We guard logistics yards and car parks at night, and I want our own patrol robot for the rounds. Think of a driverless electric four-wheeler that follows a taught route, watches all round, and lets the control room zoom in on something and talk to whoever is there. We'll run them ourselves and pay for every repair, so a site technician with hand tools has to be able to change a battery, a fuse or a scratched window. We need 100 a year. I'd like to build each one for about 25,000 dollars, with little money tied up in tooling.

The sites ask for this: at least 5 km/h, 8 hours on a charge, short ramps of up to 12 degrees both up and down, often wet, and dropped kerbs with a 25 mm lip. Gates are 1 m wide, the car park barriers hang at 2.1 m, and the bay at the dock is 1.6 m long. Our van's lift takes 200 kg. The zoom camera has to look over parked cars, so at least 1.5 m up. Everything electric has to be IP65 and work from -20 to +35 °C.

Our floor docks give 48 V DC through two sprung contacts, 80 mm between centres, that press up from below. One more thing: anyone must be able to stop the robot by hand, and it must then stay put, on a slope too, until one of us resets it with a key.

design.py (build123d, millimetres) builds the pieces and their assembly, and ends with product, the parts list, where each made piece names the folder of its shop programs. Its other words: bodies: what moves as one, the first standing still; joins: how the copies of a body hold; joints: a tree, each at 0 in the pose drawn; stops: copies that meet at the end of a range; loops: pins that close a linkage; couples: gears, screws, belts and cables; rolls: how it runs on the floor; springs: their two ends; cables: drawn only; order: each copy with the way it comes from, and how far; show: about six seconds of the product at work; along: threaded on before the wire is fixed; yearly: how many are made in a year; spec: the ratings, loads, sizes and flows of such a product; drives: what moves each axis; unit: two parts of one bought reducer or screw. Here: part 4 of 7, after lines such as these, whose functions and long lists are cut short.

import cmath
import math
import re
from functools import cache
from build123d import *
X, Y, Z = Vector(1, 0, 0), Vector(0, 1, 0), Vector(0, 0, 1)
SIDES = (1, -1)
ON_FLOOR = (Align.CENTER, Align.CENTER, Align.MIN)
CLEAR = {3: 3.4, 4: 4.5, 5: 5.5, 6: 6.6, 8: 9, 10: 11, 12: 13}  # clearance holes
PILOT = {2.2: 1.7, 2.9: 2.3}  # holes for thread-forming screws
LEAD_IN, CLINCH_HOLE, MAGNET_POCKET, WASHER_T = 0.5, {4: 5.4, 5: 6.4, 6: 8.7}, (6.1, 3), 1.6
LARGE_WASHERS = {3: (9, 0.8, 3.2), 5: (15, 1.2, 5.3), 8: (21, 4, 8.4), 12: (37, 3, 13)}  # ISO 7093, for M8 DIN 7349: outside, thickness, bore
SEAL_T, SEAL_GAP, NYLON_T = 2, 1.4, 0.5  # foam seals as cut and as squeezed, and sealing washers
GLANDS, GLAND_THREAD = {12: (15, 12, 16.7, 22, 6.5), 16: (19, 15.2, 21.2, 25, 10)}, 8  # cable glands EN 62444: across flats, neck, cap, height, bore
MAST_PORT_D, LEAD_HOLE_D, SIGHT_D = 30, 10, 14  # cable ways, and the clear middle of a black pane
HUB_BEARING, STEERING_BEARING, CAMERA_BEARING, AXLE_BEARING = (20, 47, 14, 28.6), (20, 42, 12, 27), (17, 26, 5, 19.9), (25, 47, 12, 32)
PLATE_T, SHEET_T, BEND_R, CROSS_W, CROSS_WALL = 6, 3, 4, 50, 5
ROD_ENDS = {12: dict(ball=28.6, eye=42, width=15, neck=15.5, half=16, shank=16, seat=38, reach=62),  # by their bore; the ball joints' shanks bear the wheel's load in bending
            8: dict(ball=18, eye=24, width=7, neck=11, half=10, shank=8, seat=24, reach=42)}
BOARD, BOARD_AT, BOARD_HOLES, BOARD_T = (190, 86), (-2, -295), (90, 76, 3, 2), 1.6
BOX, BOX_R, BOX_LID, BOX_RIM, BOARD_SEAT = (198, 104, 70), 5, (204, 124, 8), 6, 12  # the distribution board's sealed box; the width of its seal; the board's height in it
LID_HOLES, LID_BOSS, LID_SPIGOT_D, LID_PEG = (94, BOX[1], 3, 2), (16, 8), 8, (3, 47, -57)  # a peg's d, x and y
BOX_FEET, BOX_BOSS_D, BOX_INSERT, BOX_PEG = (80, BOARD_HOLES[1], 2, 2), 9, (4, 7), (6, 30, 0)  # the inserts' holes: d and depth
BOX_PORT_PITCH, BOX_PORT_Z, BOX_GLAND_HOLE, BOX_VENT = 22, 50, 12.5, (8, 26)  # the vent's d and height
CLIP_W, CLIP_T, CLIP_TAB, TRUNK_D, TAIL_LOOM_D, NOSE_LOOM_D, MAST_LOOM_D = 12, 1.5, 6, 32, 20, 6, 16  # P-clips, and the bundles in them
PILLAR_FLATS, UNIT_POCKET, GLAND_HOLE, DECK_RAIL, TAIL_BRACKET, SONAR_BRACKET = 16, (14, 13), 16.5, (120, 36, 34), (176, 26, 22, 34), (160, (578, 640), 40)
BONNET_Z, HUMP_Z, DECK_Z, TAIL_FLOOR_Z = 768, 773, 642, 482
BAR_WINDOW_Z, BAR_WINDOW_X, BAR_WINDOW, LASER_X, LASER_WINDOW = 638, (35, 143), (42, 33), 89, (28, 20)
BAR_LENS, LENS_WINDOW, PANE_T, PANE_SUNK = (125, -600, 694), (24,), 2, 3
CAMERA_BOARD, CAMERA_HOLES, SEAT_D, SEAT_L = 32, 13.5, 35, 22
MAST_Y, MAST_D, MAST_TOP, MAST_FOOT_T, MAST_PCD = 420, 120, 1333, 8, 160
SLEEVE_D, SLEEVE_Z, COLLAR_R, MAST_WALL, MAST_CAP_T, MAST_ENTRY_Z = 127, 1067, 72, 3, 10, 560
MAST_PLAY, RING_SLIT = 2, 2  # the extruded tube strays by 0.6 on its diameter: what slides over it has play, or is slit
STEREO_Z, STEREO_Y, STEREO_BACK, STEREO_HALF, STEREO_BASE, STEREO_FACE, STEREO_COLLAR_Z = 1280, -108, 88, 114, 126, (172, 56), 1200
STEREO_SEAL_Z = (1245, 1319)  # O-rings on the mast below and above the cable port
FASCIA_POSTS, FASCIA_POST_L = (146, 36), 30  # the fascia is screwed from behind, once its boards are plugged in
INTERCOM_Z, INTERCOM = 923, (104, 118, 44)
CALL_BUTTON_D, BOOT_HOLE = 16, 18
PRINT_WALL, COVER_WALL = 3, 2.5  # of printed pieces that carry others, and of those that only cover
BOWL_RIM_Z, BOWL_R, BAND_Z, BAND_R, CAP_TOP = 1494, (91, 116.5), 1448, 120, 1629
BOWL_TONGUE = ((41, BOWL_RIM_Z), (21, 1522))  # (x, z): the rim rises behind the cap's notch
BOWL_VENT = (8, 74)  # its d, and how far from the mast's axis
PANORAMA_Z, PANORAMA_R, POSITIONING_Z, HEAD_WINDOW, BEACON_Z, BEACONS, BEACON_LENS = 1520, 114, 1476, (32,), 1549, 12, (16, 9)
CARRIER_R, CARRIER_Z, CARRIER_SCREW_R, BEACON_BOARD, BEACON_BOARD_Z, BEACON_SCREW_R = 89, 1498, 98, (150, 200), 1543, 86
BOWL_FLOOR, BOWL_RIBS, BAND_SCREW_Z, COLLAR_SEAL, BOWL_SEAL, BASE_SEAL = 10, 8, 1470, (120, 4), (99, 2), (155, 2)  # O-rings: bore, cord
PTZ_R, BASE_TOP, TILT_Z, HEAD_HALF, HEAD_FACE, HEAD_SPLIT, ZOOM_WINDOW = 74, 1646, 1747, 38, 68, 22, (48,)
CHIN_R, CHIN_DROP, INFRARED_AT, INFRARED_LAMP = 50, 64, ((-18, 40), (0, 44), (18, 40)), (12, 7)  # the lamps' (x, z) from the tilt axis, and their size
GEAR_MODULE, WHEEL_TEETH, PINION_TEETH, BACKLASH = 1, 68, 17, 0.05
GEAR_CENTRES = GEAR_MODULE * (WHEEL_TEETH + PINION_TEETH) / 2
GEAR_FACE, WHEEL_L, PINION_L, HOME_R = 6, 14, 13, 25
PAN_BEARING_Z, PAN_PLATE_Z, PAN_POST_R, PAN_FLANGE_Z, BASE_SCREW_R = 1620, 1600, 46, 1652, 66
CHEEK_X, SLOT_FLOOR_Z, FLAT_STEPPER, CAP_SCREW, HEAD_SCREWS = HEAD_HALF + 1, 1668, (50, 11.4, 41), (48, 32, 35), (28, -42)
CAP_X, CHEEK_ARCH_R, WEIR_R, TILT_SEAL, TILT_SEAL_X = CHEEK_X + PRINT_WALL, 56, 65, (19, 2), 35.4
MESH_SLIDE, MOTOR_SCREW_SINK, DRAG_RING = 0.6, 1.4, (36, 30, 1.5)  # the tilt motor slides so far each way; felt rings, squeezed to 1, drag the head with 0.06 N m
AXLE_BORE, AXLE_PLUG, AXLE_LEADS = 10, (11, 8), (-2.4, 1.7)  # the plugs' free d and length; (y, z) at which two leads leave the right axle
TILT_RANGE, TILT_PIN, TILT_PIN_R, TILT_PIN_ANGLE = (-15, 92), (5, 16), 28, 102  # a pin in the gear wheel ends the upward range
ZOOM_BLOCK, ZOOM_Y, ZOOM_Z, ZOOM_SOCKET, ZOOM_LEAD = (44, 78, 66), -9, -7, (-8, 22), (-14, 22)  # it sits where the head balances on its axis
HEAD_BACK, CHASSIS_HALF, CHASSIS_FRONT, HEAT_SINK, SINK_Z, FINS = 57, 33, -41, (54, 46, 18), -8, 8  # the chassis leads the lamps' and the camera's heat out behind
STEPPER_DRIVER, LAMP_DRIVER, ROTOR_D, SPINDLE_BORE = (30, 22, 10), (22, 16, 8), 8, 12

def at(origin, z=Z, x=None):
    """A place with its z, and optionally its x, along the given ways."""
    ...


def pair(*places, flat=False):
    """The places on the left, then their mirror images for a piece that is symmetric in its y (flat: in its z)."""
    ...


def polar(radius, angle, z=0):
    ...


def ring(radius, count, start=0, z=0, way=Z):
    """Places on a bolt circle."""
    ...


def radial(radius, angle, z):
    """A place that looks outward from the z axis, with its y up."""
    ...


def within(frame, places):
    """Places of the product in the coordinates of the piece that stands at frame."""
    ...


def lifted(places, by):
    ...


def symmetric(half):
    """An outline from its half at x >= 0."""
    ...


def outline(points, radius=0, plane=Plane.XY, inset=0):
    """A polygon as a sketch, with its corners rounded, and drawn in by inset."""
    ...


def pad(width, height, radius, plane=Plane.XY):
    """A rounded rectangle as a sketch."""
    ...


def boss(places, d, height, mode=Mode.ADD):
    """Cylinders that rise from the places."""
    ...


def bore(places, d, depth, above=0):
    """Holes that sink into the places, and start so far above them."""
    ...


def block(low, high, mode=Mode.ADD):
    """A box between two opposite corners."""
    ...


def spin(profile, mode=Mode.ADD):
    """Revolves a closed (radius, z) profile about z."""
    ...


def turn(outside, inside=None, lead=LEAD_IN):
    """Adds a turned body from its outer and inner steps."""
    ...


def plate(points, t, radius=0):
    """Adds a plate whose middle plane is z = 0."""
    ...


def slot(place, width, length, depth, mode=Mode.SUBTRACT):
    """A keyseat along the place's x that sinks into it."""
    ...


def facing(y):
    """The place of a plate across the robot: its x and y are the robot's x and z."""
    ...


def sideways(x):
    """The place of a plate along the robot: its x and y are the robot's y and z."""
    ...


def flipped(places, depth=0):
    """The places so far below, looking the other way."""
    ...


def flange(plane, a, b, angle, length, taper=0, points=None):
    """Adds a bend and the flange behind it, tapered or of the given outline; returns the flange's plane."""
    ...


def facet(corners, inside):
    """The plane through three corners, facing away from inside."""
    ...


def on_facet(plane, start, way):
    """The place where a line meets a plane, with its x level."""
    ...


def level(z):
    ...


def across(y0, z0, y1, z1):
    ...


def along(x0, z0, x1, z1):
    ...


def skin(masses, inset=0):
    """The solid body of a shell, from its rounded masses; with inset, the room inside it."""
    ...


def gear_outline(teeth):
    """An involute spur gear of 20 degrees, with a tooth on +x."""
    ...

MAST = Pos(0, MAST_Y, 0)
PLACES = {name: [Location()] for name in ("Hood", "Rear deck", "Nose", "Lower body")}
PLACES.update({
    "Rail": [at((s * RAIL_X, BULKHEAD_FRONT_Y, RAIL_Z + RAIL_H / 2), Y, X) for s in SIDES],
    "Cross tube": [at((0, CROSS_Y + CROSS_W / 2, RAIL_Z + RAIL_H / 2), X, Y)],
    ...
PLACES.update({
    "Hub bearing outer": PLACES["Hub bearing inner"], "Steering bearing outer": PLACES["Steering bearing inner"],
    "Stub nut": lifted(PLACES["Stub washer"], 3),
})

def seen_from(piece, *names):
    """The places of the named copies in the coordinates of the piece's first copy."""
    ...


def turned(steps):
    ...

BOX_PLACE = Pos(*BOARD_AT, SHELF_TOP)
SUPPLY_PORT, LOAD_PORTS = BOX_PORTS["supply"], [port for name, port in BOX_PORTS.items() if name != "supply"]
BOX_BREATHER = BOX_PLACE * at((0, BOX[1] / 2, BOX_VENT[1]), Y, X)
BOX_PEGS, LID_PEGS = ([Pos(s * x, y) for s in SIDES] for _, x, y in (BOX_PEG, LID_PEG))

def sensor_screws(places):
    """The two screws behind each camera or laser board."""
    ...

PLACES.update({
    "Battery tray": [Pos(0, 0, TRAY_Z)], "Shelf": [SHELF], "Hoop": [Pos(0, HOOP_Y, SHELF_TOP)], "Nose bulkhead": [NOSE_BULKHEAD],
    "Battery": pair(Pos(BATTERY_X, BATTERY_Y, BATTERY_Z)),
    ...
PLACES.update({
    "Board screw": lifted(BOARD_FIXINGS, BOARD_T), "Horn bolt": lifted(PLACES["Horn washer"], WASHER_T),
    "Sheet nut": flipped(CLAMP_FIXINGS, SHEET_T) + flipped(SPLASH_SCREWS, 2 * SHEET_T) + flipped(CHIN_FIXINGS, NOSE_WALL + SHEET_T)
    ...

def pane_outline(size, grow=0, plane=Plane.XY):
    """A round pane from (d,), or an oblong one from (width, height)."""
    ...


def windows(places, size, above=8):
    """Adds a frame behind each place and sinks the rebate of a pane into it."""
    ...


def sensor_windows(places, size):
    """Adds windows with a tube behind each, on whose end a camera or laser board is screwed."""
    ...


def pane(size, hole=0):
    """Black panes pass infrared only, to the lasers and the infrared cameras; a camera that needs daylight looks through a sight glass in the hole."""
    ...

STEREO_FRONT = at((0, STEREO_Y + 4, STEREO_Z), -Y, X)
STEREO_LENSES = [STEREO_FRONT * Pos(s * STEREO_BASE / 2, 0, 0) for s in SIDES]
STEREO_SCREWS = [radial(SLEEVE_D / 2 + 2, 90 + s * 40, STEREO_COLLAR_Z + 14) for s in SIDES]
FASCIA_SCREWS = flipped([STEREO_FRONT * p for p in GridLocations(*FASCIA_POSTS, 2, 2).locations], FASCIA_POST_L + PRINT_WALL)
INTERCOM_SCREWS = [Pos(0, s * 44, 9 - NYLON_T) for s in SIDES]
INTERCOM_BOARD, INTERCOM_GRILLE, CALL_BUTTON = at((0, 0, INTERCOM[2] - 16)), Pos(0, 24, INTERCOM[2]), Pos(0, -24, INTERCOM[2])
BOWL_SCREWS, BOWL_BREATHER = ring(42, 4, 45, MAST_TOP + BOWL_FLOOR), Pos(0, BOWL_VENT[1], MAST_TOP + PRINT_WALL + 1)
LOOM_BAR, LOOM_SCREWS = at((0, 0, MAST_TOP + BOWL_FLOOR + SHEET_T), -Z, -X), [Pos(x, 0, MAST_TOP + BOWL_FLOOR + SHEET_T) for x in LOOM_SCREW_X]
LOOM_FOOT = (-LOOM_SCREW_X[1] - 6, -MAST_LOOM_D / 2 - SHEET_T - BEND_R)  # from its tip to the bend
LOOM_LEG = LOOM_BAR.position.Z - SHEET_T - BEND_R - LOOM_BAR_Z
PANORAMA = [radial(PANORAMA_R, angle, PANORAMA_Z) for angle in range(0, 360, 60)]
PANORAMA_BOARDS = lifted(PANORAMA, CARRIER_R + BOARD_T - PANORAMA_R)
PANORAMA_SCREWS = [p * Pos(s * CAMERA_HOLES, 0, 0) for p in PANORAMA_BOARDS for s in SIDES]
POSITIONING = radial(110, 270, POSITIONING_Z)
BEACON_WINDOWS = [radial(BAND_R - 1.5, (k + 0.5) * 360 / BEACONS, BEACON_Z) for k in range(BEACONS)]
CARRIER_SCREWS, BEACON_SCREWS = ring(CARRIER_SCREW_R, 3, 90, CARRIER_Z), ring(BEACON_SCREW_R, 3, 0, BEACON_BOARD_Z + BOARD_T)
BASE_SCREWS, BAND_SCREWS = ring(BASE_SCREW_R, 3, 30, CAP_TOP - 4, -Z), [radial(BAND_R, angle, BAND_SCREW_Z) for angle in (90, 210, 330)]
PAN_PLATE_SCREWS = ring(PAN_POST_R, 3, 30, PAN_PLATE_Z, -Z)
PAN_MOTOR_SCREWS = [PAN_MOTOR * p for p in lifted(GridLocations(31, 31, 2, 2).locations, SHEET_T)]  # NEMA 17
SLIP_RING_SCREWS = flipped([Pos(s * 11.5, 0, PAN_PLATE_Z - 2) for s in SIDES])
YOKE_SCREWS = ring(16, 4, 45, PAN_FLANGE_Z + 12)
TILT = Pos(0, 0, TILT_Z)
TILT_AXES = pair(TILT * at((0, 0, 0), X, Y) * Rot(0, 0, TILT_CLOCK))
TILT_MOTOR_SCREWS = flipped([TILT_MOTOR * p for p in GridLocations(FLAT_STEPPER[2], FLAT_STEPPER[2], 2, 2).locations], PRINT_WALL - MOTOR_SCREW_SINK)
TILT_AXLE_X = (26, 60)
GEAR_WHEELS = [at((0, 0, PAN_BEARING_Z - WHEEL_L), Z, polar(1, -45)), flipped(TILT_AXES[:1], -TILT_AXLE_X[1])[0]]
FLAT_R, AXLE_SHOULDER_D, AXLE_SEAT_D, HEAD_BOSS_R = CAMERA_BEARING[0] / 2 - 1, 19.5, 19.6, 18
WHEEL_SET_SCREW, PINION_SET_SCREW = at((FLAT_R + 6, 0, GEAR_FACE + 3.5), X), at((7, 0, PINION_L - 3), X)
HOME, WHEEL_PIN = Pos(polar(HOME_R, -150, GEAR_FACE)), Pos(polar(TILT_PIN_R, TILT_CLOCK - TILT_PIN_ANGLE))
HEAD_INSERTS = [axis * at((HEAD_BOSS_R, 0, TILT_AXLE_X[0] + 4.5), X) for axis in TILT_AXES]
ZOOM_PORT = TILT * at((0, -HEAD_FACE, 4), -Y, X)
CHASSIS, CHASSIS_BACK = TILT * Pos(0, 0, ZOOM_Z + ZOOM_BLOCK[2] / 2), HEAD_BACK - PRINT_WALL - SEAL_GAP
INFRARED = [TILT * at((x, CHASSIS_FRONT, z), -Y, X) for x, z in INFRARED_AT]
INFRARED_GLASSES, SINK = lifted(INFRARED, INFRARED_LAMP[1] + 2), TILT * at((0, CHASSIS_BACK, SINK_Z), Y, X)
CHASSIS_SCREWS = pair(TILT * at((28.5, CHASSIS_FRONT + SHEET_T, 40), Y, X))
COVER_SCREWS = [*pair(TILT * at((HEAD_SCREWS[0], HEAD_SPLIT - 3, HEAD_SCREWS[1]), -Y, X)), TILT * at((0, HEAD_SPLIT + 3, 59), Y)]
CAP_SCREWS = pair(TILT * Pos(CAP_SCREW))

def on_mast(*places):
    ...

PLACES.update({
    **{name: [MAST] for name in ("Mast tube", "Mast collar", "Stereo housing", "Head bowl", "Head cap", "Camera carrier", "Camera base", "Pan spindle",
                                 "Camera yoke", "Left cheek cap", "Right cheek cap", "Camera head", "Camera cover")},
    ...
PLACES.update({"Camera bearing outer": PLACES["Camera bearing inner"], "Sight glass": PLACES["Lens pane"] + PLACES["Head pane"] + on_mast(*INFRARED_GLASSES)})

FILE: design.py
def make_loom_bar():
    """Hangs from the head's bowl and carries the mast's cables, which are tied to it before it goes in."""
    corners = [(LOOM_FOOT[k], s * MAST_LOOM_D / 2) for k, s in ((1, -1), (1, 1), (0, 1), (0, -1))]
    with BuildPart() as bar:
        extrude(outline(corners), SHEET_T, dir=Z)
        flange(Plane.XY, *corners[:2], 90, LOOM_LEG)
        bore(within(LOOM_BAR, LOOM_SCREWS), CLEAR[3], SHEET_T)
    return bar.part


def face_groove(seal, z):
    """Cuts the groove of an O-ring up into the face at z; it is squeezed by a quarter."""
    middle, cord = sum(seal) / 2, seal[1]
    spin([(middle + s * 0.7 * cord, z + rise * cord) for s, rise in ((-1, 0), (1, 0), (1, 0.75), (-1, 0.75))], Mode.SUBTRACT)


def ring_groove(places, shaft, cord, squeeze=0.2):
    """Cuts the closed grooves of O-rings that seal on a shaft, squeezed by that share."""
    boss(lifted(places, -0.67 * cord), shaft + 2 * (1 - squeeze) * cord, 1.34 * cord, Mode.SUBTRACT)


def make_mast_collar():
    bore_r, rim = (MAST_D + MAST_PLAY) / 2, COLLAR_R + 9
    with BuildPart() as collar:
        spin([(bore_r + 1, DECK_Z), (rim, DECK_Z), (rim, DECK_Z + 7), (bore_r + 3, DECK_Z + 14), (bore_r, DECK_Z + 14), (bore_r, DECK_Z + 1)])
        ring_groove(seen_from("Mast collar", "Collar seal"), MAST_D, COLLAR_SEAL[1])
        bore(seen_from("Mast collar", "Collar screw"), CLEAR[5], 5)
        bore(seen_from("Mast collar", "Collar screw"), 10.5, 0, 10)
    return collar.part


STEREO_CHEEK = ((98, STEREO_Y, 0), (98, STEREO_Y, 1), (STEREO_HALF, STEREO_Y + 34, 0))
STEREO_STUDS = pair(on_facet(facet(STEREO_CHEEK, (0, 0, STEREO_Z)), (0, STEREO_Y + 22, STEREO_Z - 8), X))
STEREO = (((0, 0, STEREO_Z), 5, 0, (
    level(STEREO_Z + 52), level(STEREO_Z - 52), along(STEREO_HALF, 0, STEREO_HALF, 1), across(STEREO_Y, 0, STEREO_Y, 1), across(STEREO_BACK, 0, STEREO_BACK, 1),
    *(along(STEREO_HALF, STEREO_Z + s * 22, 86, STEREO_Z + s * 52) for s in SIDES),
    *(across(STEREO_Y, STEREO_Z + s * 40, STEREO_Y + 22, STEREO_Z + s * 52) for s in SIDES),
    *(((98, STEREO_Y, STEREO_Z + s * 22), (82, STEREO_Y, STEREO_Z + s * 40), (STEREO_HALF, STEREO_Y + 34, STEREO_Z + s * 22)) for s in SIDES),
    STEREO_CHEEK, ((STEREO_HALF, 72, 0), (STEREO_HALF, 72, 1), (100, STEREO_BACK, 0)))),)


def fascia_outline(grow, plane):
    (width, height), corner = (v / 2 + grow for v in STEREO_FACE), 10 + 0.6 * grow
    return outline(symmetric([(width - corner, -height), (width, corner - height), (width, height - corner), (width - corner, height)]), 3, plane)


def make_stereo_housing():
    front, underside, bore_r = Plane(STEREO_FRONT), STEREO_Z - 50, (MAST_D + MAST_PLAY) / 2
    notch = Plane(STEREO_FRONT * Pos(0, -STEREO_FACE[1] / 2 - 4))
    with BuildPart() as mast_way:
        spin([(0, SLEEVE_Z), (bore_r + 1, SLEEVE_Z), (bore_r, SLEEVE_Z + 2), (bore_r, MAST_TOP), (0, MAST_TOP)])
        with Locations(*(radial(MAST_D / 2 + 0.1, Plane(screw).z_dir.get_angle(X), z) for screw in STEREO_SCREWS for z in (SLEEVE_Z + 14, screw.position.Z, STEREO_Z + 20))):
            Cone(6, 10, 2, align=ON_FLOOR, mode=Mode.SUBTRACT)  # pads, which the screws draw onto the mast
    with BuildPart() as housing:
        add(skin(STEREO))
        add(skin(STEREO, COVER_WALL), mode=Mode.SUBTRACT)
        turn((SLEEVE_Z, SLEEVE_D, STEREO_COLLAR_Z, SLEEVE_D + 10, underside, SLEEVE_D, STEREO_Z + 50), None, LEAD_IN)
        boss([Pos(0, 0, z - 6) for z in STEREO_SEAL_Z], SLEEVE_D + 6, 12)
        for side in SIDES:
            extrude(pad(30, 26, 3, Plane(facing(-50) * Pos(side * 25, STEREO_COLLAR_Z + 16))), 21)  # blocks on the collar
            extrude(pad(136, 16, 5, Plane(sideways(side * STEREO_HALF) * Pos(0, STEREO_Z))), 1.5, both=True)  # band
            extrude(pad(140, 4, 1.5, Plane(sideways(side * STEREO_HALF) * Pos(0, STEREO_Z + 18))), 1.2, both=True)  # rib along the shoulder
            with Locations(*(Pos(side * (bore_r + 4), 0, screw.position.Z) for screw in FASCIA_SCREWS[:2])):
                Box(8, 30, PRINT_WALL)
        spin([(0, STEREO_COLLAR_Z), (bore_r, STEREO_COLLAR_Z + 2), (SLEEVE_D / 2 + 2, STEREO_COLLAR_Z + 4), (SLEEVE_D / 2 + 2, underside - 2), (0, underside - 2)], Mode.SUBTRACT)  # the collar is hollow
        boss(lifted(STEREO_SCREWS, -8), 20, 9)
        boss(lifted(FASCIA_SCREWS, -PRINT_WALL), 11, STEREO_BACK + 1 - FASCIA_SCREWS[0].position.Y)
        boss(lifted(STEREO_STUDS, -1), 10, 2.5)
        bore(lifted(STEREO_STUDS, 1.5), 5, 1)
        extrude(fascia_outline(7, front.offset(3)), -10.5)
        extrude(pad(38, 14, 2, notch.offset(3)), -6)
        extrude(fascia_outline(4, front.offset(-PRINT_WALL - SEAL_GAP)), 10, dir=front.z_dir, mode=Mode.SUBTRACT)
        extrude(fascia_outline(-4, front), 9, dir=-front.z_dir, mode=Mode.SUBTRACT)
        extrude(pad(32, 10, 2, notch), 6, mode=Mode.SUBTRACT)  # notch that drains the recess
        extrude(pad(96, 3, 1, notch), 6, mode=Mode.SUBTRACT)
        add(mast_way.part, mode=Mode.SUBTRACT)
        ring_groove(seen_from("Stereo housing", "Stereo seal"), MAST_D, COLLAR_SEAL[1])
        bore([radial(SLEEVE_D / 2, 270, STEREO_Z)], 25, 6)
        bore(STEREO_SCREWS + FASCIA_SCREWS, CLEAR[3], 6)
        bore(STEREO_SCREWS, 7, 0, 5)
        bore(FASCIA_SCREWS, 7.5, 0, 2 * STEREO_BACK)
    return housing.part


def make_stereo_fascia():
    screws = within(STEREO_FRONT, FASCIA_SCREWS)
    with BuildPart() as fascia:
        extrude(fascia_outline(0, Plane.XY), PRINT_WALL, dir=-Z)
        boss(lifted(screws, -FASCIA_POST_L - PRINT_WALL + 1), 8, FASCIA_POST_L - 1)
        sensor_windows(within(STEREO_FRONT, STEREO_LENSES), LENS_WINDOW)
        sensor_windows([Location()], LASER_WINDOW)
        bore(screws, PILOT[2.9], 15)
    return fascia.part


def make_fascia_seal():
    with BuildPart() as seal:
        extrude(fascia_outline(3.5, Plane.XY) - fascia_outline(-4, Plane.XY), SEAL_T, dir=Z)
    return seal.part


def intercom_body(inset, mode):
    width, height, depth = INTERCOM
    loft([pad(width - 2 * inset - less, height - 2 * inset - 2 * less, 14 - inset, Plane.XY.offset(z)) for less, z in ((0, -34), (0, 16), (16, depth - inset))], ruled=True, mode=mode)


def mast_behind(gap, mode):
    """The mast as the intercom sees it, so much stouter."""
    boss([at((0, -INTERCOM[1], -MAST_D / 2), Y)], MAST_D + 2 * gap, 2 * INTERCOM[1], mode)


def make_intercom_housing():
    """It stands on its two screw bosses, with its rim on a foam seal."""
    depth = INTERCOM[2]
    with BuildPart() as housing:
        intercom_body(0, Mode.ADD)
        intercom_body(PRINT_WALL, Mode.SUBTRACT)
        mast_behind(SEAL_GAP, Mode.SUBTRACT)
        boss(lifted(INTERCOM_SCREWS, -20), 13, depth + 20)
        boss(flipped(sensor_screws([INTERCOM_BOARD]), BOARD_T), 6, 15)
        intercom_body(0, Mode.INTERSECT)
        mast_behind(0, Mode.SUBTRACT)
        bore(INTERCOM_SCREWS, CLEAR[3], 12)
        bore(INTERCOM_SCREWS, 7.5, 0, depth)
        bore(sensor_screws([INTERCOM_BOARD]), PILOT[2.2], 9)
        bore([CALL_BUTTON], BOOT_HOLE, PRINT_WALL)
        bore([INTERCOM_GRILLE * p for p in (Location(), *ring(7, 6))], 3, PRINT_WALL)  # loudspeaker and microphone
    return housing.part


def make_intercom_seal():
    with BuildPart() as seal:
        intercom_body(0, Mode.ADD)
        intercom_body(PRINT_WALL, Mode.SUBTRACT)
        mast_behind(SEAL_T, Mode.INTERSECT)
        mast_behind(0, Mode.SUBTRACT)
    return seal.part


# Panoramic head

def make_head_pane():
    return pane(HEAD_WINDOW, SIGHT_D)


def make_beacon_lens():
    return pane(BEACON_LENS)


def under_rim(lift, mode):
    """All that lies under the bowl's rim, were that so much higher."""
    with BuildPart(mode=Mode.PRIVATE) as room:
        block((-130, -130, MAST_TOP - 10), (130, 130, BOWL_RIM_Z + lift))
        extrude(outline(symmetric([(BOWL_TONGUE[0][0], BAND_Z), *BOWL_TONGUE]), 0.5, Plane.XZ, -lift), 130, dir=-Y)
    add(room.part, mode=mode)


def on_rim(inside, outside, low, high):
    """A strip between two radii that follows the bowl's rim, from low to high above it."""
    with BuildPart() as strip:
        turn(*((BOWL_RIM_Z - 1, 2 * r, BOWL_TONGUE[1][1] + 10) for r in (outside, inside)), 0)
        under_rim(high, Mode.INTERSECT)
        under_rim(low, Mode.SUBTRACT)
    return strip.part


def make_rim_seal():
    return on_rim(BOWL_R[1] - PRINT_WALL, BOWL_R[1], 0, SEAL_T)


def make_head_bowl():
    (low, high), tongue, hub, floor = BOWL_R, BOWL_TONGUE[1][1], MAST_TOP + BOWL_FLOOR, BOWL_BREATHER.position.Z
    wall = lambda z, inset: (low + (high - low) * (z - MAST_TOP) / (BOWL_RIM_Z - MAST_TOP) - inset, z)
    with BuildPart() as eye:
        boss(lifted([POSITIONING], -5), HEAD_WINDOW[0] + 6, 12)
        spin([(0, floor), wall(floor, 1), wall(BOWL_RIM_Z, 1), (high - 1, tongue), (0, tongue)], Mode.INTERSECT)
    with BuildPart() as bowl:
        spin([(22, MAST_TOP - 5), (24.8, MAST_TOP - 5), (24.8, MAST_TOP), (low, MAST_TOP), (high, BOWL_RIM_Z), (high, tongue), (high - PRINT_WALL, tongue),
              wall(BOWL_RIM_Z, PRINT_WALL), wall(floor, PRINT_WALL), (MAST_D / 2, floor), (MAST_D / 2 - 6, hub), (22, hub)])
        under_rim(0, Mode.INTERSECT)
        for k in range(BOWL_RIBS):
            extrude(outline([(26, floor), wall(floor, 1), wall(hub + 60, 1), (26, hub + 4)], plane=Plane.XZ.rotated((0, 0, (k + 0.5) * 360 / BOWL_RIBS))), 2, both=True)
        for angle in (90, 210, 330):
            lug = [(CARRIER_SCREW_R - 6, BOWL_RIM_Z), (CARRIER_SCREW_R - 6, BOWL_RIM_Z - 14), (high - 8, BOWL_RIM_Z - 36), (high - 2, BOWL_RIM_Z)]
            extrude(outline(lug, plane=Plane.XZ.rotated((0, 0, angle))), 5, both=True)
        boss(lifted(BAND_SCREWS, -16), 12, 16 - PRINT_WALL - 0.2)
        add(eye.part)
        sensor_windows([POSITIONING], HEAD_WINDOW)
        face_groove(BOWL_SEAL, MAST_TOP)
        bore(BOWL_SCREWS, CLEAR[6], BOWL_FLOOR)
        bore(lifted(LOOM_SCREWS, -SHEET_T), PILOT[2.9], 7.5)
        bore([BOWL_BREATHER], BOWL_VENT[0], floor - MAST_TOP)
        bore(BAND_SCREWS, 5.2, 13)
        bore(CARRIER_SCREWS, PILOT[2.9], 15)
    return bowl.part


CAP_PROFILE = ((BAND_R, BAND_Z), (BAND_R, 1572), (124, 1576), (124, 1602), (120, 1606), (98, 1616), (85, CAP_TOP), (58, CAP_TOP))
CAP_NOTCH, CAP_NOTCH_APEX = ((104, BAND_Z - 1), (18, 1531)), -60  # the notch flares from its apex, so that its edge is bevelled
CAP_STEP = ((-76, BAND_Z - 1), (-68, BAND_Z + 8), (130, BAND_Z + 8), (130, BAND_Z - 1))  # (y, z): the skirt is shorter behind the two cheeks


def make_head_cap():
    inside = [(58, CAP_TOP - 4), (84, CAP_TOP - 4), (97, 1613), (121, 1601), (121, 1577), (BAND_R - PRINT_WALL, 1573), (BAND_R - PRINT_WALL, BAND_Z)]
    with BuildPart() as cap:
        spin([*CAP_PROFILE, *inside])
        add(on_rim(BOWL_R[1] - 4.5, BAND_R - 2, SEAL_GAP, SEAL_GAP + PRINT_WALL))  # ledge that squeezes the seal on the bowl's rim
        loft([Vertex(0, CAP_NOTCH_APEX, BAND_Z - 1), outline(symmetric(CAP_NOTCH), plane=Plane(facing(-130))).face()], ruled=True, mode=Mode.SUBTRACT)
        extrude(outline(CAP_STEP, plane=Plane.YZ), 130, both=True, mode=Mode.SUBTRACT)
        boss(lifted(PANORAMA, -5), HEAD_WINDOW[0] + 16, 8.4)
        windows(PANORAMA, HEAD_WINDOW, 0)
        with Locations(*PANORAMA):
            Cone(HEAD_WINDOW[0] / 2 + 0.5, HEAD_WINDOW[0] / 2 + 8, BAND_R - PANORAMA_R + 0.5, align=ON_FLOOR, mode=Mode.SUBTRACT)
        bore(PANORAMA, HEAD_WINDOW[0] - 5, 6)
        windows(BEACON_WINDOWS, BEACON_LENS)
        for place in map(Plane, BEACON_WINDOWS):
            extrude(pane_outline(BEACON_LENS, -3, place), -6, mode=Mode.SUBTRACT)
            loft([pane_outline(BEACON_LENS, 0.3, place), pane_outline(BEACON_LENS, 8, place.offset(2))], ruled=True, mode=Mode.SUBTRACT)
        extrude(pad(48, 48, 4, Plane((0, GEAR_CENTRES, CAP_TOP))), -4, mode=Mode.SUBTRACT)  # way in for the pan motor
        for screw in BAND_SCREWS:
            foot = [(CARRIER_R + 18, 0), (BOWL_R[1] - 4, 0), (BOWL_R[1] - 4, SEAL_GAP + 1), (BAND_R - 2, SEAL_GAP + 1), (BAND_R - 2, 16), (CARRIER_R + 18, 6)]
            extrude(outline(foot, plane=Plane((0, 0, BOWL_RIM_Z), Plane(screw).z_dir, -Plane(screw).x_dir)), 5, both=True)  # it stands on the bowl's lugs, inside the seal
        bore(BASE_SCREWS + BAND_SCREWS, CLEAR[4], 4)
    return cap.part


def make_camera_carrier():
    with BuildPart() as carrier:
        turn((BOWL_RIM_Z, 2 * CARRIER_R + 8, CARRIER_Z), (BOWL_RIM_Z, 2 * CARRIER_R - 30, CARRIER_Z), 0)
        boss(ring(CARRIER_SCREW_R - 3, 3, 90, BOWL_RIM_Z), 20, CARRIER_Z - BOWL_RIM_Z)
        with Locations(*(Rot(0, 0, angle) * Pos(CARRIER_R - 4, 0, CARRIER_Z) for angle in range(0, 360, 60))):
            Box(8, CAMERA_BOARD + 4, BEACON_BOARD_Z - CARRIER_Z, align=ON_FLOOR)
        bore(PANORAMA_BOARDS, 13, 10)
        bore(PANORAMA_SCREWS, PILOT[2.2], 10)
        bore(CARRIER_SCREWS, 3.2, 4)
        bore(BEACON_SCREWS, PILOT[2.9], 11)
    return carrier.part


def circuit_board(face, holes):
    with BuildPart() as board:
        extrude(face, BOARD_T)
        boss(holes, 3.2, BOARD_T, Mode.SUBTRACT)
    return board.part


def make_beacon_board():
    return circuit_board(Circle(BEACON_BOARD[1] / 2) - Circle(BEACON_BOARD[0] / 2), ring(BEACON_SCREW_R, 3))


def make_distribution_board():
    return circuit_board(Rectangle(*BOARD), GridLocations(*BOARD_HOLES).locations)


def box_outline(inset=0, z=0):
    return pad(BOX[0] - 2 * inset, BOX[1] - 2 * inset, BOX_R - inset, Plane.XY.offset(z))

def make_distribution_box():
    """Shuts the fuses and plugs off from the cooling air. Its screws' holes are blind; spigots round those of the lid limit the squeeze of its seal"""
    high, (boss_d, boss_h), (hole, deep) = BOX[2], LID_BOSS, BOX_INSERT
    screws = lifted(GridLocations(*LID_HOLES).locations, high)
    with BuildPart() as box:
        extrude(box_outline(), high)
        chamfer(box.faces().sort_by(Axis.Z)[0].edges(), 2)
        extrude(pad(*BOX_LID, Plane.XY.offset(high)), -PRINT_WALL)
        extrude(box_outline(PRINT_WALL, PRINT_WALL), high, mode=Mode.SUBTRACT)
        boss(flipped(screws), boss_d, boss_h)
        boss(screws, LID_SPIGOT_D, SEAL_GAP)
        boss(GridLocations(*BOARD_HOLES).locations, BOX_BOSS_D, BOARD_SEAT)
        boss(GridLocations(*BOX_FEET).locations, BOX_BOSS_D, deep + 2)
        boss(flipped(BOX_PEGS), BOX_PEG[0], SHEET_T)
        boss(lifted(LID_PEGS, high), LID_PEG[0], SEAL_GAP + SHEET_T)
        levels = box.edges().group_by(Axis.Z)
        chamfer(levels[0] + levels[-1], LEAD_IN)
        bore(seen_from("Distribution box", "Box insert"), hole, deep)
        for places, d in ((LOAD_PORTS, BOX_GLAND_HOLE), ([SUPPLY_PORT], GLAND_HOLE), ([BOX_BREATHER], BOX_VENT[0])):
            bore(within(BOX_PLACE, places), d, PRINT_WALL)
    return box.part


def make_box_lid():
    with BuildPart() as lid:
        extrude(pad(*BOX_LID), SHEET_T)
        bore(seen_from("Box lid", "Lid screw"), CLEAR[3], SHEET_T)
        boss(LID_PEGS, CLEAR[LID_PEG[0]], SHEET_T, Mode.SUBTRACT)
    return lid.part


def make_box_seal():
    screws = GridLocations(*LID_HOLES).locations
    with BuildPart() as seal:
        extrude(box_outline(PRINT_WALL - BOX_RIM) - box_outline(PRINT_WALL), SEAL_T, dir=Z)
        boss(screws, LID_BOSS[0], SEAL_T)
        boss(screws, LID_SPIGOT_D + 0.4, SEAL_T, Mode.SUBTRACT)
    return seal.part


# Pan-tilt camera

PAN_SPINDLE = ((PAN_BEARING_Z - WHEEL_L, CAMERA_BEARING[0] - 0.01, BASE_TOP, AXLE_SHOULDER_D, PAN_FLANGE_Z - 4, 44, PAN_FLANGE_Z), (PAN_BEARING_Z - WHEEL_L, SPINDLE_BORE, PAN_FLANGE_Z))
PAN_SPACER = tuple((0, d, BASE_TOP - PAN_BEARING_Z - 2 * CAMERA_BEARING[2]) for d in (AXLE_SHOULDER_D, CAMERA_BEARING[0] + 0.1)) + (0,)
TILT_AXLE = ((TILT_AXLE_X[0], AXLE_SHOULDER_D, CHEEK_X, CAMERA_BEARING[0] - 0.01, TILT_AXLE_X[1]), (TILT_AXLE_X[0], AXLE_BORE, TILT_AXLE_X[1]))
GEAR_WHEEL = ((0, GEAR_MODULE * (WHEEL_TEETH + 2), GEAR_FACE, 28, WHEEL_L - 1, AXLE_SHOULDER_D, WHEEL_L), (0, CAMERA_BEARING[0] + 0.02, WHEEL_L))
PINION = ((0, GEAR_MODULE * (PINION_TEETH + 2), GEAR_FACE + 1, 14, PINION_L), (0, 5, PINION_L))
PAN_FLAT = (polar(1, -45), FLAT_R, PAN_BEARING_Z - WHEEL_L, PAN_BEARING_Z - 1)  # way, distance from the axis, from, to
TILT_FLATS = ((X, AXLE_SHOULDER_D / 2 - 1, TILT_AXLE_X[0], TILT_AXLE_X[0] + 7), (X, FLAT_R, TILT_AXLE_X[1] - WHEEL_L, TILT_AXLE_X[1]))


def flat(way, radius, start, end):
    """Cuts a flat for a set screw on a shaft along z."""
    with Locations(at(way * (radius + 2) + Z * start, Z, way)):
        Box(4, 20, end - start, align=ON_FLOOR, mode=Mode.SUBTRACT)


def make_pan_spindle():
    with BuildPart() as spindle:
        turn(*PAN_SPINDLE)
        flat(*PAN_FLAT)
        bore(YOKE_SCREWS, 4, 17)
    return spindle.part


def make_pan_spacer():
    return turned(PAN_SPACER)


def make_tilt_axle():
    with BuildPart() as axle:
        turn(*TILT_AXLE)
        for sizes in TILT_FLATS:
            flat(*sizes)
    return axle.part


def gear(steps, teeth):
    turn(*steps)
    extrude(gear_outline(teeth), steps[0][-1], dir=Z, mode=Mode.INTERSECT)


def make_gear_wheel():
    with BuildPart() as wheel:
        gear(GEAR_WHEEL, WHEEL_TEETH)
        bore([WHEEL_SET_SCREW], 4, 7, 1)
        bore([HOME], *MAGNET_POCKET)
        boss([WHEEL_PIN], TILT_PIN[0], GEAR_FACE, Mode.SUBTRACT)
    return wheel.part


def make_pinion():
    with BuildPart() as pinion:
        gear(PINION, PINION_TEETH)
        bore([PINION_SET_SCREW], 3, 6)
    return pinion.part


def make_pan_plate():
    with BuildPart() as bracket:
        plate(symmetric([(8, -PAN_POST_R - 7), (47, 16), (47, 27), (22, 44), (22, GEAR_CENTRES + 22)]), SHEET_T, 4)
        bore([Pos(0, 0, SHEET_T)], 12, 2 * SHEET_T)
        bore([Pos(0, GEAR_CENTRES, SHEET_T)], 22.2, 2 * SHEET_T)
        for places, d in ((PAN_PLATE_SCREWS, 3.6), (PAN_MOTOR_SCREWS, CLEAR[3]), (SLIP_RING_SCREWS, 3)):  # the mesh is set by sliding the plate
            bore(within(PLACES["Pan plate"][0], on_mast(*places)), d, 6)
    return bracket.part


def bearing_seats(places):
    """Sinks a seat for a 6803 into each place. The pair is bedded in epoxy on a mandrel, which takes up the printer's scatter."""
    with Locations(*places):
        CounterSinkHole(CAMERA_BEARING[1] / 2 + 0.2, CAMERA_BEARING[1] / 2 + 0.2 + LEAD_IN, CAMERA_BEARING[2], 90)


def make_camera_base():
    with BuildPart() as base:
        spin([(11.5, PAN_BEARING_Z), (18, PAN_BEARING_Z), (18, CAP_TOP), (85, CAP_TOP), (78, BASE_TOP - 7), (81, BASE_TOP - 5), (81, BASE_TOP), (11.5, BASE_TOP)])
        spin([(18, CAP_TOP), (74, CAP_TOP), (74, BASE_TOP - 4), (18, BASE_TOP - 4)], Mode.SUBTRACT)
        boss(flipped(BASE_SCREWS, 4), 14, BASE_TOP - CAP_TOP - 1)
        with Locations(*(radial(17, angle, (CAP_TOP + BASE_TOP) / 2) for angle in range(30, 390, 60))):
            Box(3, BASE_TOP - CAP_TOP - 2, 58, align=ON_FLOOR)
        boss(lifted(flipped(PAN_PLATE_SCREWS), SHEET_T), 10, BASE_TOP - PAN_PLATE_Z - SHEET_T)
        boss([GEAR_WHEELS[0] * HOME * Pos(0, 0, 12)], 10, 20)
        turn((BASE_TOP, 2 * WEIR_R + 2, BASE_TOP + 3), (BASE_TOP, 2 * WEIR_R - 2, BASE_TOP + 3), 0)  # keeps rain from the pan bearing
        bearing_seats([Pos(0, 0, BASE_TOP), at((0, 0, PAN_BEARING_Z), -Z)])
        face_groove(BASE_SEAL, CAP_TOP)
        bore(BASE_SCREWS, 5, 14)
        bore(PAN_PLATE_SCREWS, PILOT[2.9], 15)
    return base.part


def capsule(radius, bottom):
    """A cylinder from bottom up to the tilt axis, with a dome on it."""
    with BuildPart() as body:
        with BuildSketch(Plane.XZ):
            with BuildLine():
                Polyline((0, TILT_Z + radius), (0, bottom), (radius, bottom), (radius, TILT_Z))
                CenterArc((0, TILT_Z), radius, 0, 90)
            make_face()
        revolve(axis=Axis.Z)
    return body.part


def chin(drop, radius, mode):
    """A bar along y with a round underside, which lies so far below the tilt axis."""
    with BuildSketch(Plane(TILT * facing(0) * Pos(0, radius - drop))) as sketch:
        Circle(radius)
        Rectangle(2 * radius, 2 * PTZ_R, align=(Align.CENTER, Align.MIN))
    extrude(sketch.sketch, PTZ_R + 4, both=True, mode=mode)


def make_camera_yoke():
    foot, (screw_x, screw_y, seat) = BASE_TOP + 1, CAP_SCREW
    pin = polar(TILT_PIN_R, TILT_PIN_ANGLE - TILT_RANGE[1])
    with BuildPart() as room:
        add(capsule(PTZ_R - COVER_WALL, PAN_FLANGE_Z + 1))
        block((-CAP_X, -PTZ_R, 0), (CAP_X, PTZ_R, 2000), Mode.SUBTRACT)
        block((-CAP_X, -6.5, PAN_FLANGE_Z + 5), (CAP_X, 6.5, SLOT_FLOOR_Z - PRINT_WALL))  # cable way, above the cheeks' floors
    with BuildPart() as apron:
        spin([(PTZ_R - COVER_WALL, SLOT_FLOOR_Z), (PTZ_R, SLOT_FLOOR_Z), (PTZ_R, TILT_Z), (PTZ_R - COVER_WALL, TILT_Z)])
        block((-CHEEK_X, -PTZ_R, 0), (CHEEK_X, 0, TILT_Z), Mode.INTERSECT)
        chin(CHIN_DROP + 5, CHIN_R, Mode.SUBTRACT)
    with BuildPart() as pockets:
        spin([(25, BASE_TOP), (WEIR_R - 5, BASE_TOP), (WEIR_R - 5, foot + 5), (PTZ_R - 4, foot + 8), (PTZ_R - 4, SLOT_FLOOR_Z - PRINT_WALL), (25, SLOT_FLOOR_Z - PRINT_WALL)])
        block((-CHEEK_X + 4, -PTZ_R, 0), (CHEEK_X - 4, PTZ_R, TILT_Z), Mode.INTERSECT)
        block((-PTZ_R, -10, 0), (PTZ_R, 10, TILT_Z), Mode.SUBTRACT)
    with BuildPart() as body:
        add(capsule(PTZ_R, foot))
        spin([(PTZ_R - 1, foot), (PTZ_R + 3, foot), (PTZ_R + 3, foot + 3), (PTZ_R - 1, foot + 14)])
        add(room.part, mode=Mode.SUBTRACT)
        extrude(pad(2 * CHEEK_X, 400, 8, Plane(facing(0) * Pos(0, SLOT_FLOOR_Z + 200, 0))), PTZ_R, both=True, mode=Mode.SUBTRACT)
        add(pockets.part, mode=Mode.SUBTRACT)
        add(apron.part)
        block((-PTZ_R, -PTZ_R, TILT_Z), (PTZ_R, PTZ_R, TILT_Z + PTZ_R), Mode.SUBTRACT)
        spin([(PTZ_R - 1, TILT_Z), (PTZ_R + 1, TILT_Z), (PTZ_R + 1, TILT_Z - 4), (PTZ_R - 1, TILT_Z - 1)], Mode.SUBTRACT)  # the caps drip off above this seam
        boss(lifted(TILT_AXES, CHEEK_X), 2 * CHEEK_ARCH_R, PRINT_WALL)  # the caps roof these arches over
        for side in SIDES:
            block((side * CAP_X, screw_y - 4, TILT_Z + seat - 17), (side * screw_x, screw_y + 4, TILT_Z + seat - 3))
            boss([Pos(side * (WEIR_R + 4.5), 0, BASE_TOP)], 3, PAN_FLANGE_Z + 1 - BASE_TOP, Mode.SUBTRACT)  # drain
        spin([(WEIR_R + s * 2, foot + z) for s, z in ((-1, 0), (1, 0), (1, 3), (-1, 3))], Mode.SUBTRACT)
        boss(lifted(TILT_AXES, CHEEK_X), 32, 6.2)
        bore(lifted(TILT_AXES, CHEEK_X), 23, 0, 7)
        bearing_seats(flipped(TILT_AXES, -CHEEK_X))
        block((CAP_X, FLAT_STEPPER[0] / 2 + 0.5, TILT_Z - 8), (CAP_X + 10, TILT_PIN_R + 6, TILT_Z + pin.Y - TILT_PIN[0] / 2))  # the tilt pin's stop
        for screw in TILT_MOTOR_SCREWS:  # slots, in which the motor is slid to set the mesh
            slot(screw, 3.2, 3.2 + 2 * MESH_SLIDE, PRINT_WALL - MOTOR_SCREW_SINK)
            slot(screw * Pos(0, 0, MOTOR_SCREW_SINK), 6.4, 6.4 + 2 * MESH_SLIDE, MOTOR_SCREW_SINK)
        boss(lifted(CAP_SCREWS, -17), 11, 14)
        bore(CAP_SCREWS, PILOT[2.9], 15)
        bore([Pos(0, 0, PAN_FLANGE_Z)], 44.3, 6)
        bore([Pos(0, 0, PAN_FLANGE_Z)], SPINDLE_BORE, 0, 8)
        bore(YOKE_SCREWS, CLEAR[4], 12)
        bore(YOKE_SCREWS, 8, 0, 9)
    return body.part


@cache
def make_left_cheek_cap():
    with BuildPart() as room:
        add(capsule(PTZ_R - COVER_WALL, TILT_Z - 10))
        split(bisect_by=Plane.YZ.offset(CAP_X + 0.3))
        boss(lifted(CAP_SCREWS[:1], -3), 10.5, 60, Mode.SUBTRACT)
        boss(TILT_AXES[:1], 2 * (CHEEK_ARCH_R + SEAL_GAP), CAP_X + 0.3)
    with BuildPart() as lip:
        spin([(PTZ_R - 4.8, TILT_Z - 4), (PTZ_R - 2.8, TILT_Z - 4), (PTZ_R - 2.8, TILT_Z), (PTZ_R - 1.5, TILT_Z), (PTZ_R - 1.5, TILT_Z + 3), (PTZ_R - 4.8, TILT_Z + 3)])
        split(bisect_by=Plane.YZ.offset(TILT_AXLE_X[1] + 4))
    with BuildPart() as cap:
        add(capsule(PTZ_R, TILT_Z - 5))
        add(room.part, mode=Mode.SUBTRACT)
        block((CHEEK_X, -PTZ_R, TILT_Z), (PTZ_R + 1, PTZ_R, TILT_Z + PTZ_R), Mode.INTERSECT)
        add(lip.part)
        bore(CAP_SCREWS[:1], 3.2, 3)
        bore(CAP_SCREWS[:1], 7.5, 0, 60)
    return cap.part


def make_right_cheek_cap():
    return mirror(make_left_cheek_cap(), Plane.YZ)


HEAD_SIDE = ((-HEAD_FACE, 90), (-HEAD_FACE, -CHIN_DROP - 2), (28, -CHIN_DROP - 2), (HEAD_BACK, -44), (HEAD_BACK, 90))  # (y, z) from the tilt axis


@cache
def head_body(inset=0):
    with BuildPart() as body:
        add(capsule(PTZ_R - inset, TILT_Z - PTZ_R))
        extrude(outline(HEAD_SIDE, 8, Plane(TILT * sideways(0)), inset), PTZ_R, both=True, mode=Mode.INTERSECT)
        chin(CHIN_DROP - inset, CHIN_R - inset, Mode.INTERSECT)
        block((inset - HEAD_HALF, -2 * PTZ_R, 0), (HEAD_HALF - inset, 2 * PTZ_R, 2000), Mode.INTERSECT)
    return body.part


@cache
def head_shell():
    """The tilting head before it is parted into front and cover."""
    with BuildPart() as room:
        add(head_body(PRINT_WALL))
        boss(lifted(TILT_AXES, TILT_AXLE_X[0]), 2 * HEAD_BOSS_R, HEAD_HALF - TILT_AXLE_X[0], Mode.SUBTRACT)
        for side in SIDES:
            block((side * (CHASSIS_HALF - 3), CHASSIS_FRONT + 10, CHASSIS.position.Z - 3), (side * HEAD_HALF, HEAD_SPLIT - 2, CHASSIS.position.Z), Mode.SUBTRACT)  # ledges
        boss(lifted(COVER_SCREWS[:2], -60), 11, 160, Mode.SUBTRACT)
        boss(lifted(COVER_SCREWS[2:], -16), 11, 60, Mode.SUBTRACT)
        block((-4, HEAD_SPLIT - 13, COVER_SCREWS[2].position.Z), (4, HEAD_SPLIT, TILT_Z + PTZ_R), Mode.SUBTRACT)
        boss(INFRARED, SIGHT_D + 5, 40, Mode.SUBTRACT)
        boss(flipped(CHASSIS_SCREWS, SHEET_T), 9, 40, Mode.SUBTRACT)
    with BuildPart() as shell:
        add(head_body())
        add(room.part, mode=Mode.SUBTRACT)
        bore(COVER_SCREWS, 3.2, 3)
        bore(COVER_SCREWS, 7.5, 0, 100)
        bore(COVER_SCREWS, PILOT[2.9], 14)
    return shell.part


def make_zoom_pane():
    return pane(ZOOM_WINDOW)


def make_camera_head():
    with BuildPart() as head:
        add(head_shell())
        split(bisect_by=Plane(facing(HEAD_SPLIT)))
        boss(lifted([ZOOM_PORT], -5), ZOOM_WINDOW[0] + 4, 3)
        bore([ZOOM_PORT], ZOOM_WINDOW[0] + 0.3, PANE_SUNK, 2)
        bore([ZOOM_PORT], ZOOM_WINDOW[0] - 5, 6)
        bore([ZOOM_PORT * Pos(0, -42, 0)], 6, 2)
        bore(INFRARED, INFRARED_LAMP[0] + 0.4, 0, 30)
        bore(INFRARED_GLASSES, SIGHT_D + 0.3, 0, 30)
        bore(CHASSIS_SCREWS, PILOT[2.9], 11)
        bore(lifted(TILT_AXES, HEAD_HALF), AXLE_SEAT_D, HEAD_HALF - TILT_AXLE_X[0] + 1)
        ring_groove(lifted(TILT_AXES, TILT_SEAL_X), AXLE_SHOULDER_D, TILT_SEAL[1], 0.25)
        bore(HEAD_INSERTS, 5, 7, 1)
        bore(HEAD_INSERTS, 4.2, HEAD_BOSS_R - AXLE_SHOULDER_D / 2 + 1)
    return head.part


def head_wall(inset=0):
    """The head's outline where it is parted, seen from behind."""
    place = TILT * at((0, HEAD_SPLIT, 0), Y, -X)
    return place.inverse() * section(head_body(inset), Plane(place), mode=Mode.PRIVATE)


def make_head_seal():
    with BuildPart() as seal:
        extrude(head_wall() - head_wall(PRINT_WALL), SEAL_T, dir=Z)
    return seal.part


def make_camera_cover():
    with BuildPart() as cover:
        add(head_shell())
        split(bisect_by=Plane(facing(HEAD_SPLIT)), keep=Keep.BOTTOM)
        extrude(within(MAST, PLACES["Head seal"])[0] * (head_wall(-1) - head_wall(PRINT_WALL + 1)), SEAL_GAP, dir=Y, mode=Mode.SUBTRACT)
        extrude(pad(HEAT_SINK[0] + 2, HEAT_SINK[1] + 2, 2, Plane(SINK)), HEAT_SINK[2], mode=Mode.SUBTRACT)
    return cover.part


def make_sink_seal():
    with BuildPart() as seal:
        extrude(pad(HEAT_SINK[0] + 10, HEAT_SINK[1] + 10, 4) - pad(HEAT_SINK[0] + 2, HEAT_SINK[1] + 2, 2), SEAL_T, dir=Z)
    return seal.part


def make_camera_chassis():
    bend = BEND_R + SHEET_T
    corners = symmetric([(CHASSIS_HALF, CHASSIS_FRONT + bend), (CHASSIS_HALF, CHASSIS_BACK - bend)])
    with BuildPart() as chassis:
        extrude(outline(corners), SHEET_T, dir=Z)
        flange(Plane.XY, corners[3], corners[0], 90, 0, points=symmetric([(CHASSIS_HALF, 0), (CHASSIS_HALF, 12), (16, 19)]))
        flange(Plane.XY, corners[1], corners[2], -90, CHASSIS.position.Z - BEND_R - SINK.position.Z + HEAT_SINK[1] / 2 + 5)
        bore(seen_from("Camera chassis", "Chassis screw", "Zoom screw", "Infrared lamp"), CLEAR[3], SHEET_T)
        boss([Pos(ZOOM_LEAD)], 8, SHEET_T, Mode.SUBTRACT)
    return chassis.part


# Standard parts

STANDARD = {
    "ISO4017 M12x55": ("Ball bolt",), "ISO4017 M10x55": ("Front damper bolt", "Rear damper bolt"), "ISO4017 M10x30": ("Pivot bolt",), "ISO4017 M10x25": ("Wheel bolt",),
    "ISO4017 M8x25": ("Guard bolt",), "ISO4017 M8x20": ("Axle bolt",),
    "ISO4762 M8x90": ("Rail bolt",), "ISO4762 M8x70": ("Post screw",), "ISO4762 M8x30": ("Tie bolt", "Shelf screw", "Mast bolt"), "ISO4762 M8x25": ("Damper fork screw",), "ISO4762 M8x20": ("Horn bolt",),
    "ISO4762 M6x30": ("Hood screw",), "ISO4762 M6x25": ("Bowl screw",), "ISO4762 M6x12": ("Bulkhead screw",),
    "ISO4762 M5x25": ("Steering screw",), "ISO4762 M5x16": ("Pod screw", "Clamp screw"), "ISO4762 M5x8": ("Hoop screw", "Splash screw", "Flange screw"),
    "ISO4762 M4x40": ("Fan screw",), "ISO4762 M4x16": ("Lamp screw", "Yoke screw"), "ISO4762 M3x12": ("Intercom screw",), "ISO4762 M3x8": ("Stereo screw", "Box screw", "Lid screw"),
    "ISO7380 M6x25": ("Block screw",), "ISO7380 M6x16": ("Guard screw", "Pedestal screw"), "ISO7380 M5x12": ("Deck screw", "Fork screw"),
    "ISO7380 M5x16": ("Collar screw", "Chin screw", "Tail screw"),  # screws through a formed shell are long enough for its unthinned sheet
    "ISO7380 M4x12": ("Bar screw",), "ISO7380 M4x10": ("Base screw", "Band screw"), "ISO7380 M4x8": ("Antenna screw", "Unit screw", "Clip screw"), "ISO7380 M3x6": ("Board screw", "Pan motor screw", "Encoder screw", "Zoom screw", "Tilt motor screw"),
    "ISO10642 M5x30": ("Contact screw",), "ISO4026 M4x8": ("Axle set screw",), "ISO4026 M4x6": ("Wheel set screw",), "ISO4026 M3x5": ("Pinion set screw",), "ISO4026 M3x4": ("Encoder set screw",),
    "TAPPING 2.9x13": ("Fascia screw", "Carrier screw", "Pan plate screw", "Cover screw", "Cap screw", "Bar cover screw"), "TAPPING 2.9x9.5": ("Beacon screw", "Chassis screw", "Loom screw"),
    "TAPPING 2.2x6.5": ("Sensor screw", "Panorama screw"), "NYLON M3": ("Sealing washer",), "ISO2338 {}x{}".format(*TILT_PIN): ("Tilt pin",),
    "ISO10511 M16x1.5": ("Stub nut", "Hub nut", "Pitman nut"), "ISO10511 M10": ("Front damper nut",), "ISO10511 M6": ("Block nut",),
    "ISO10511 M5": ("Contact nut",), "ISO10511 M4": ("Fan nut",), "ISO4035 M16x1.5": ("Ball joint nut",), "ISO4035 M12": ("Antenna nut",), "ISO4035 M8": ("Tie rod nut",),
    "ISO7089 M16": ("Stub washer", "Hub washer", "Pitman washer"), "ISO7089 M10": ("Damper washer",), "ISO7089 M8": ("Mast washer", "Horn washer"),
    "ISO7089 M6": ("Pedestal washer", "Hood washer", "Bowl washer", "Block washer"), "ISO7089 M5": ("Chin washer", "Deck washer"),
    "INSERT M6x10": ("Pedestal insert",), "INSERT M5x8": ("Pod insert", "Fork insert"), "INSERT M4x6": ("Bar insert", "Bowl insert", "Base insert", "Head insert"), "INSERT M3x6": ("Box insert",),
    "CLINCH M6": ("Clinch nut",), "CLINCH M5": ("Sheet nut",), "CLINCH M4": ("Unit nut",), "GLAND M16": ("Gland",), "GLAND M12": ("Box gland",), "MAGNET 6x3": ("Home magnet",),
    "ORING {}x{}".format(*COLLAR_SEAL): ("Collar seal", "Stereo seal"),
    **{"ORING {}x{}".format(*size): (name,) for name, size in (("Bowl seal", BOWL_SEAL), ("Base seal", BASE_SEAL), ("Tilt seal", TILT_SEAL))},
}
ACROSS_FLATS = {4: 7, 5: 8, 6: 10, 8: 13, 10: 16, 12: 18, 16: 24}
HEIGHTS = {"ISO4017": {8: 5.3, 10: 6.4, 12: 7.5}, "ISO4035": {8: 4, 12: 6, 16: 8}, "ISO10511": {4: 3.8, 5: 4.7, 6: 5.2, 10: 8.4, 16: 14.8}}
HEADS = {"ISO4762": {3: (5.5, 3), 4: (7, 4), 5: (8.5, 5), 6: (10, 6), 8: (13, 8)}, "ISO7380": {3: (5.7, 1.65), 4: (7.6, 2.2), 5: (9.5, 2.75), 6: (10.5, 3.3)},
         "TAPPING": {2.2: (4.2, 1.83), 2.9: (5.5, 2.41)}, "ISO7089": {5: (10, 1, 5.3), 6: (12, WASHER_T, 6.4), 8: (16, WASHER_T, 8.4), 10: (20, 2, 10.5), 16: (30, 3, 17)},
         "CLINCH": {4: (7.9, 2), 5: (8.7, 2), 6: (11, 4)}}


def hexagon(across_flats, start, end, mode=Mode.ADD):
    with BuildSketch(Plane.XY.offset(start)) as sketch:
        RegularPolygon(across_flats / 2, 6, major_radius=False)
    extrude(sketch.sketch, end - start, mode=mode)


@cache
def make_standard(name):
    kind, size = next(k for k, names in STANDARD.items() if name in names).split()
    d, length = [*map(float, re.findall(r"[\d.]+", size)), 0][:2]
    with BuildPart() as part:
        if kind in ("ISO4762", "ISO7380", "TAPPING"):
            across, high = HEADS[kind][d]
            crown = (across / 2 - 0.3, high) if kind == "ISO4762" else (0.3 * across, high)
            spin([(0, -length), (d / 2, -length), (d / 2, 0), (across / 2, 0), (across / 2, high - 0.3 if kind == "ISO4762" else 0.3 * high), crown, (0, high)])
            hexagon(0.62 * d, 0.4 * high, high, Mode.SUBTRACT)
        elif kind == "ISO10642":
            spin([(0, -length), (d / 2, -length), (d / 2, -0.62 * d), (1.12 * d, 0), (0, 0)])
            hexagon(0.6 * d, -0.4 * d, 0, Mode.SUBTRACT)
        elif kind in HEIGHTS:
            hexagon(ACROSS_FLATS[d], 0, HEIGHTS[kind][d])
            if kind == "ISO10511":
                boss([Pos(0, 0, HEIGHTS[kind][d])], ACROSS_FLATS[d] - 1, 0.3 * d)
            if kind == "ISO4017":
                boss([Pos(0, 0, -length)], d, length)
            else:
                boss([Location()], d, 30, Mode.SUBTRACT)
        elif kind == "ORING":
            Torus((d + length) / 2, length / 2)
        elif kind == "CLINCH":
            turn((-0.9, CLINCH_HOLE[d], 0, *HEADS[kind][d]), (-0.9, d, HEADS[kind][d][1]), 0)
        elif kind == "GLAND":
            flats, neck, cap, high, hole = GLANDS[d]
            turn((-GLAND_THREAD, d, 0, flats - 1, 3.5, neck, 5.5, cap, high), (-GLAND_THREAD, hole, high))
            hexagon(flats, 0, 3.5)
            bore([Pos(0, 0, 4)], hole, 4)
        else:
            across, high, hole = HEADS["ISO7089"].get(d, (0, 0, 0))
            turn(*{"ISO4026": ((-length, d, 0), None), "MAGNET": ((0, d, length), None),
                   "ISO7089": ((0, across, high), (0, hole, high)), "INSERT": ((-length, d + 1, 0), (-length, d, 0)),
                   "ISO2338": ((0, d, length), None), "NYLON": ((0, 7, NYLON_T), (0, 3.2, NYLON_T))}[kind], 0)
    return part.part


def make_large_washer(d):
    across, high, hole = LARGE_WASHERS[d]
    return turned(((0, across, high), (0, hole, high), 0))


def make_inner_ring(size):
    inside, _, width, land = size
    with BuildPart() as race:
        turn((0, land, width), (0, inside, width), 0)
    return race.part


def make_outer_ring(size):
    """With its balls and seals."""
    _, outside, width, land = size
    lip = (land + 2 * outside) / 3
    with BuildPart() as race:
        turn((0, outside, width), (0, lip, 0.3, land + 0.1, width - 0.3, lip, width), 0)
    return race.part


def make_key(size):
    with BuildPart() as key:
        slot(Pos(0, 0, size[0]), *size, size[0], Mode.ADD)
    return key.part


# Bought running gear

def make_rod_end(d):
    end = ROD_ENDS[d]
    with BuildPart() as housing:
        turn((-end["width"] / 2, end["eye"], end["width"] / 2), None, 1)
        boss([at((-end["ball"] / 2 - 1, 0, 0), -X)], end["shank"], end["reach"] - end["ball"] / 2 - 1)
        Sphere(end["ball"] / 2 + 0.04, rotation=(0, 0, 90), mode=Mode.SUBTRACT)
    return housing.part
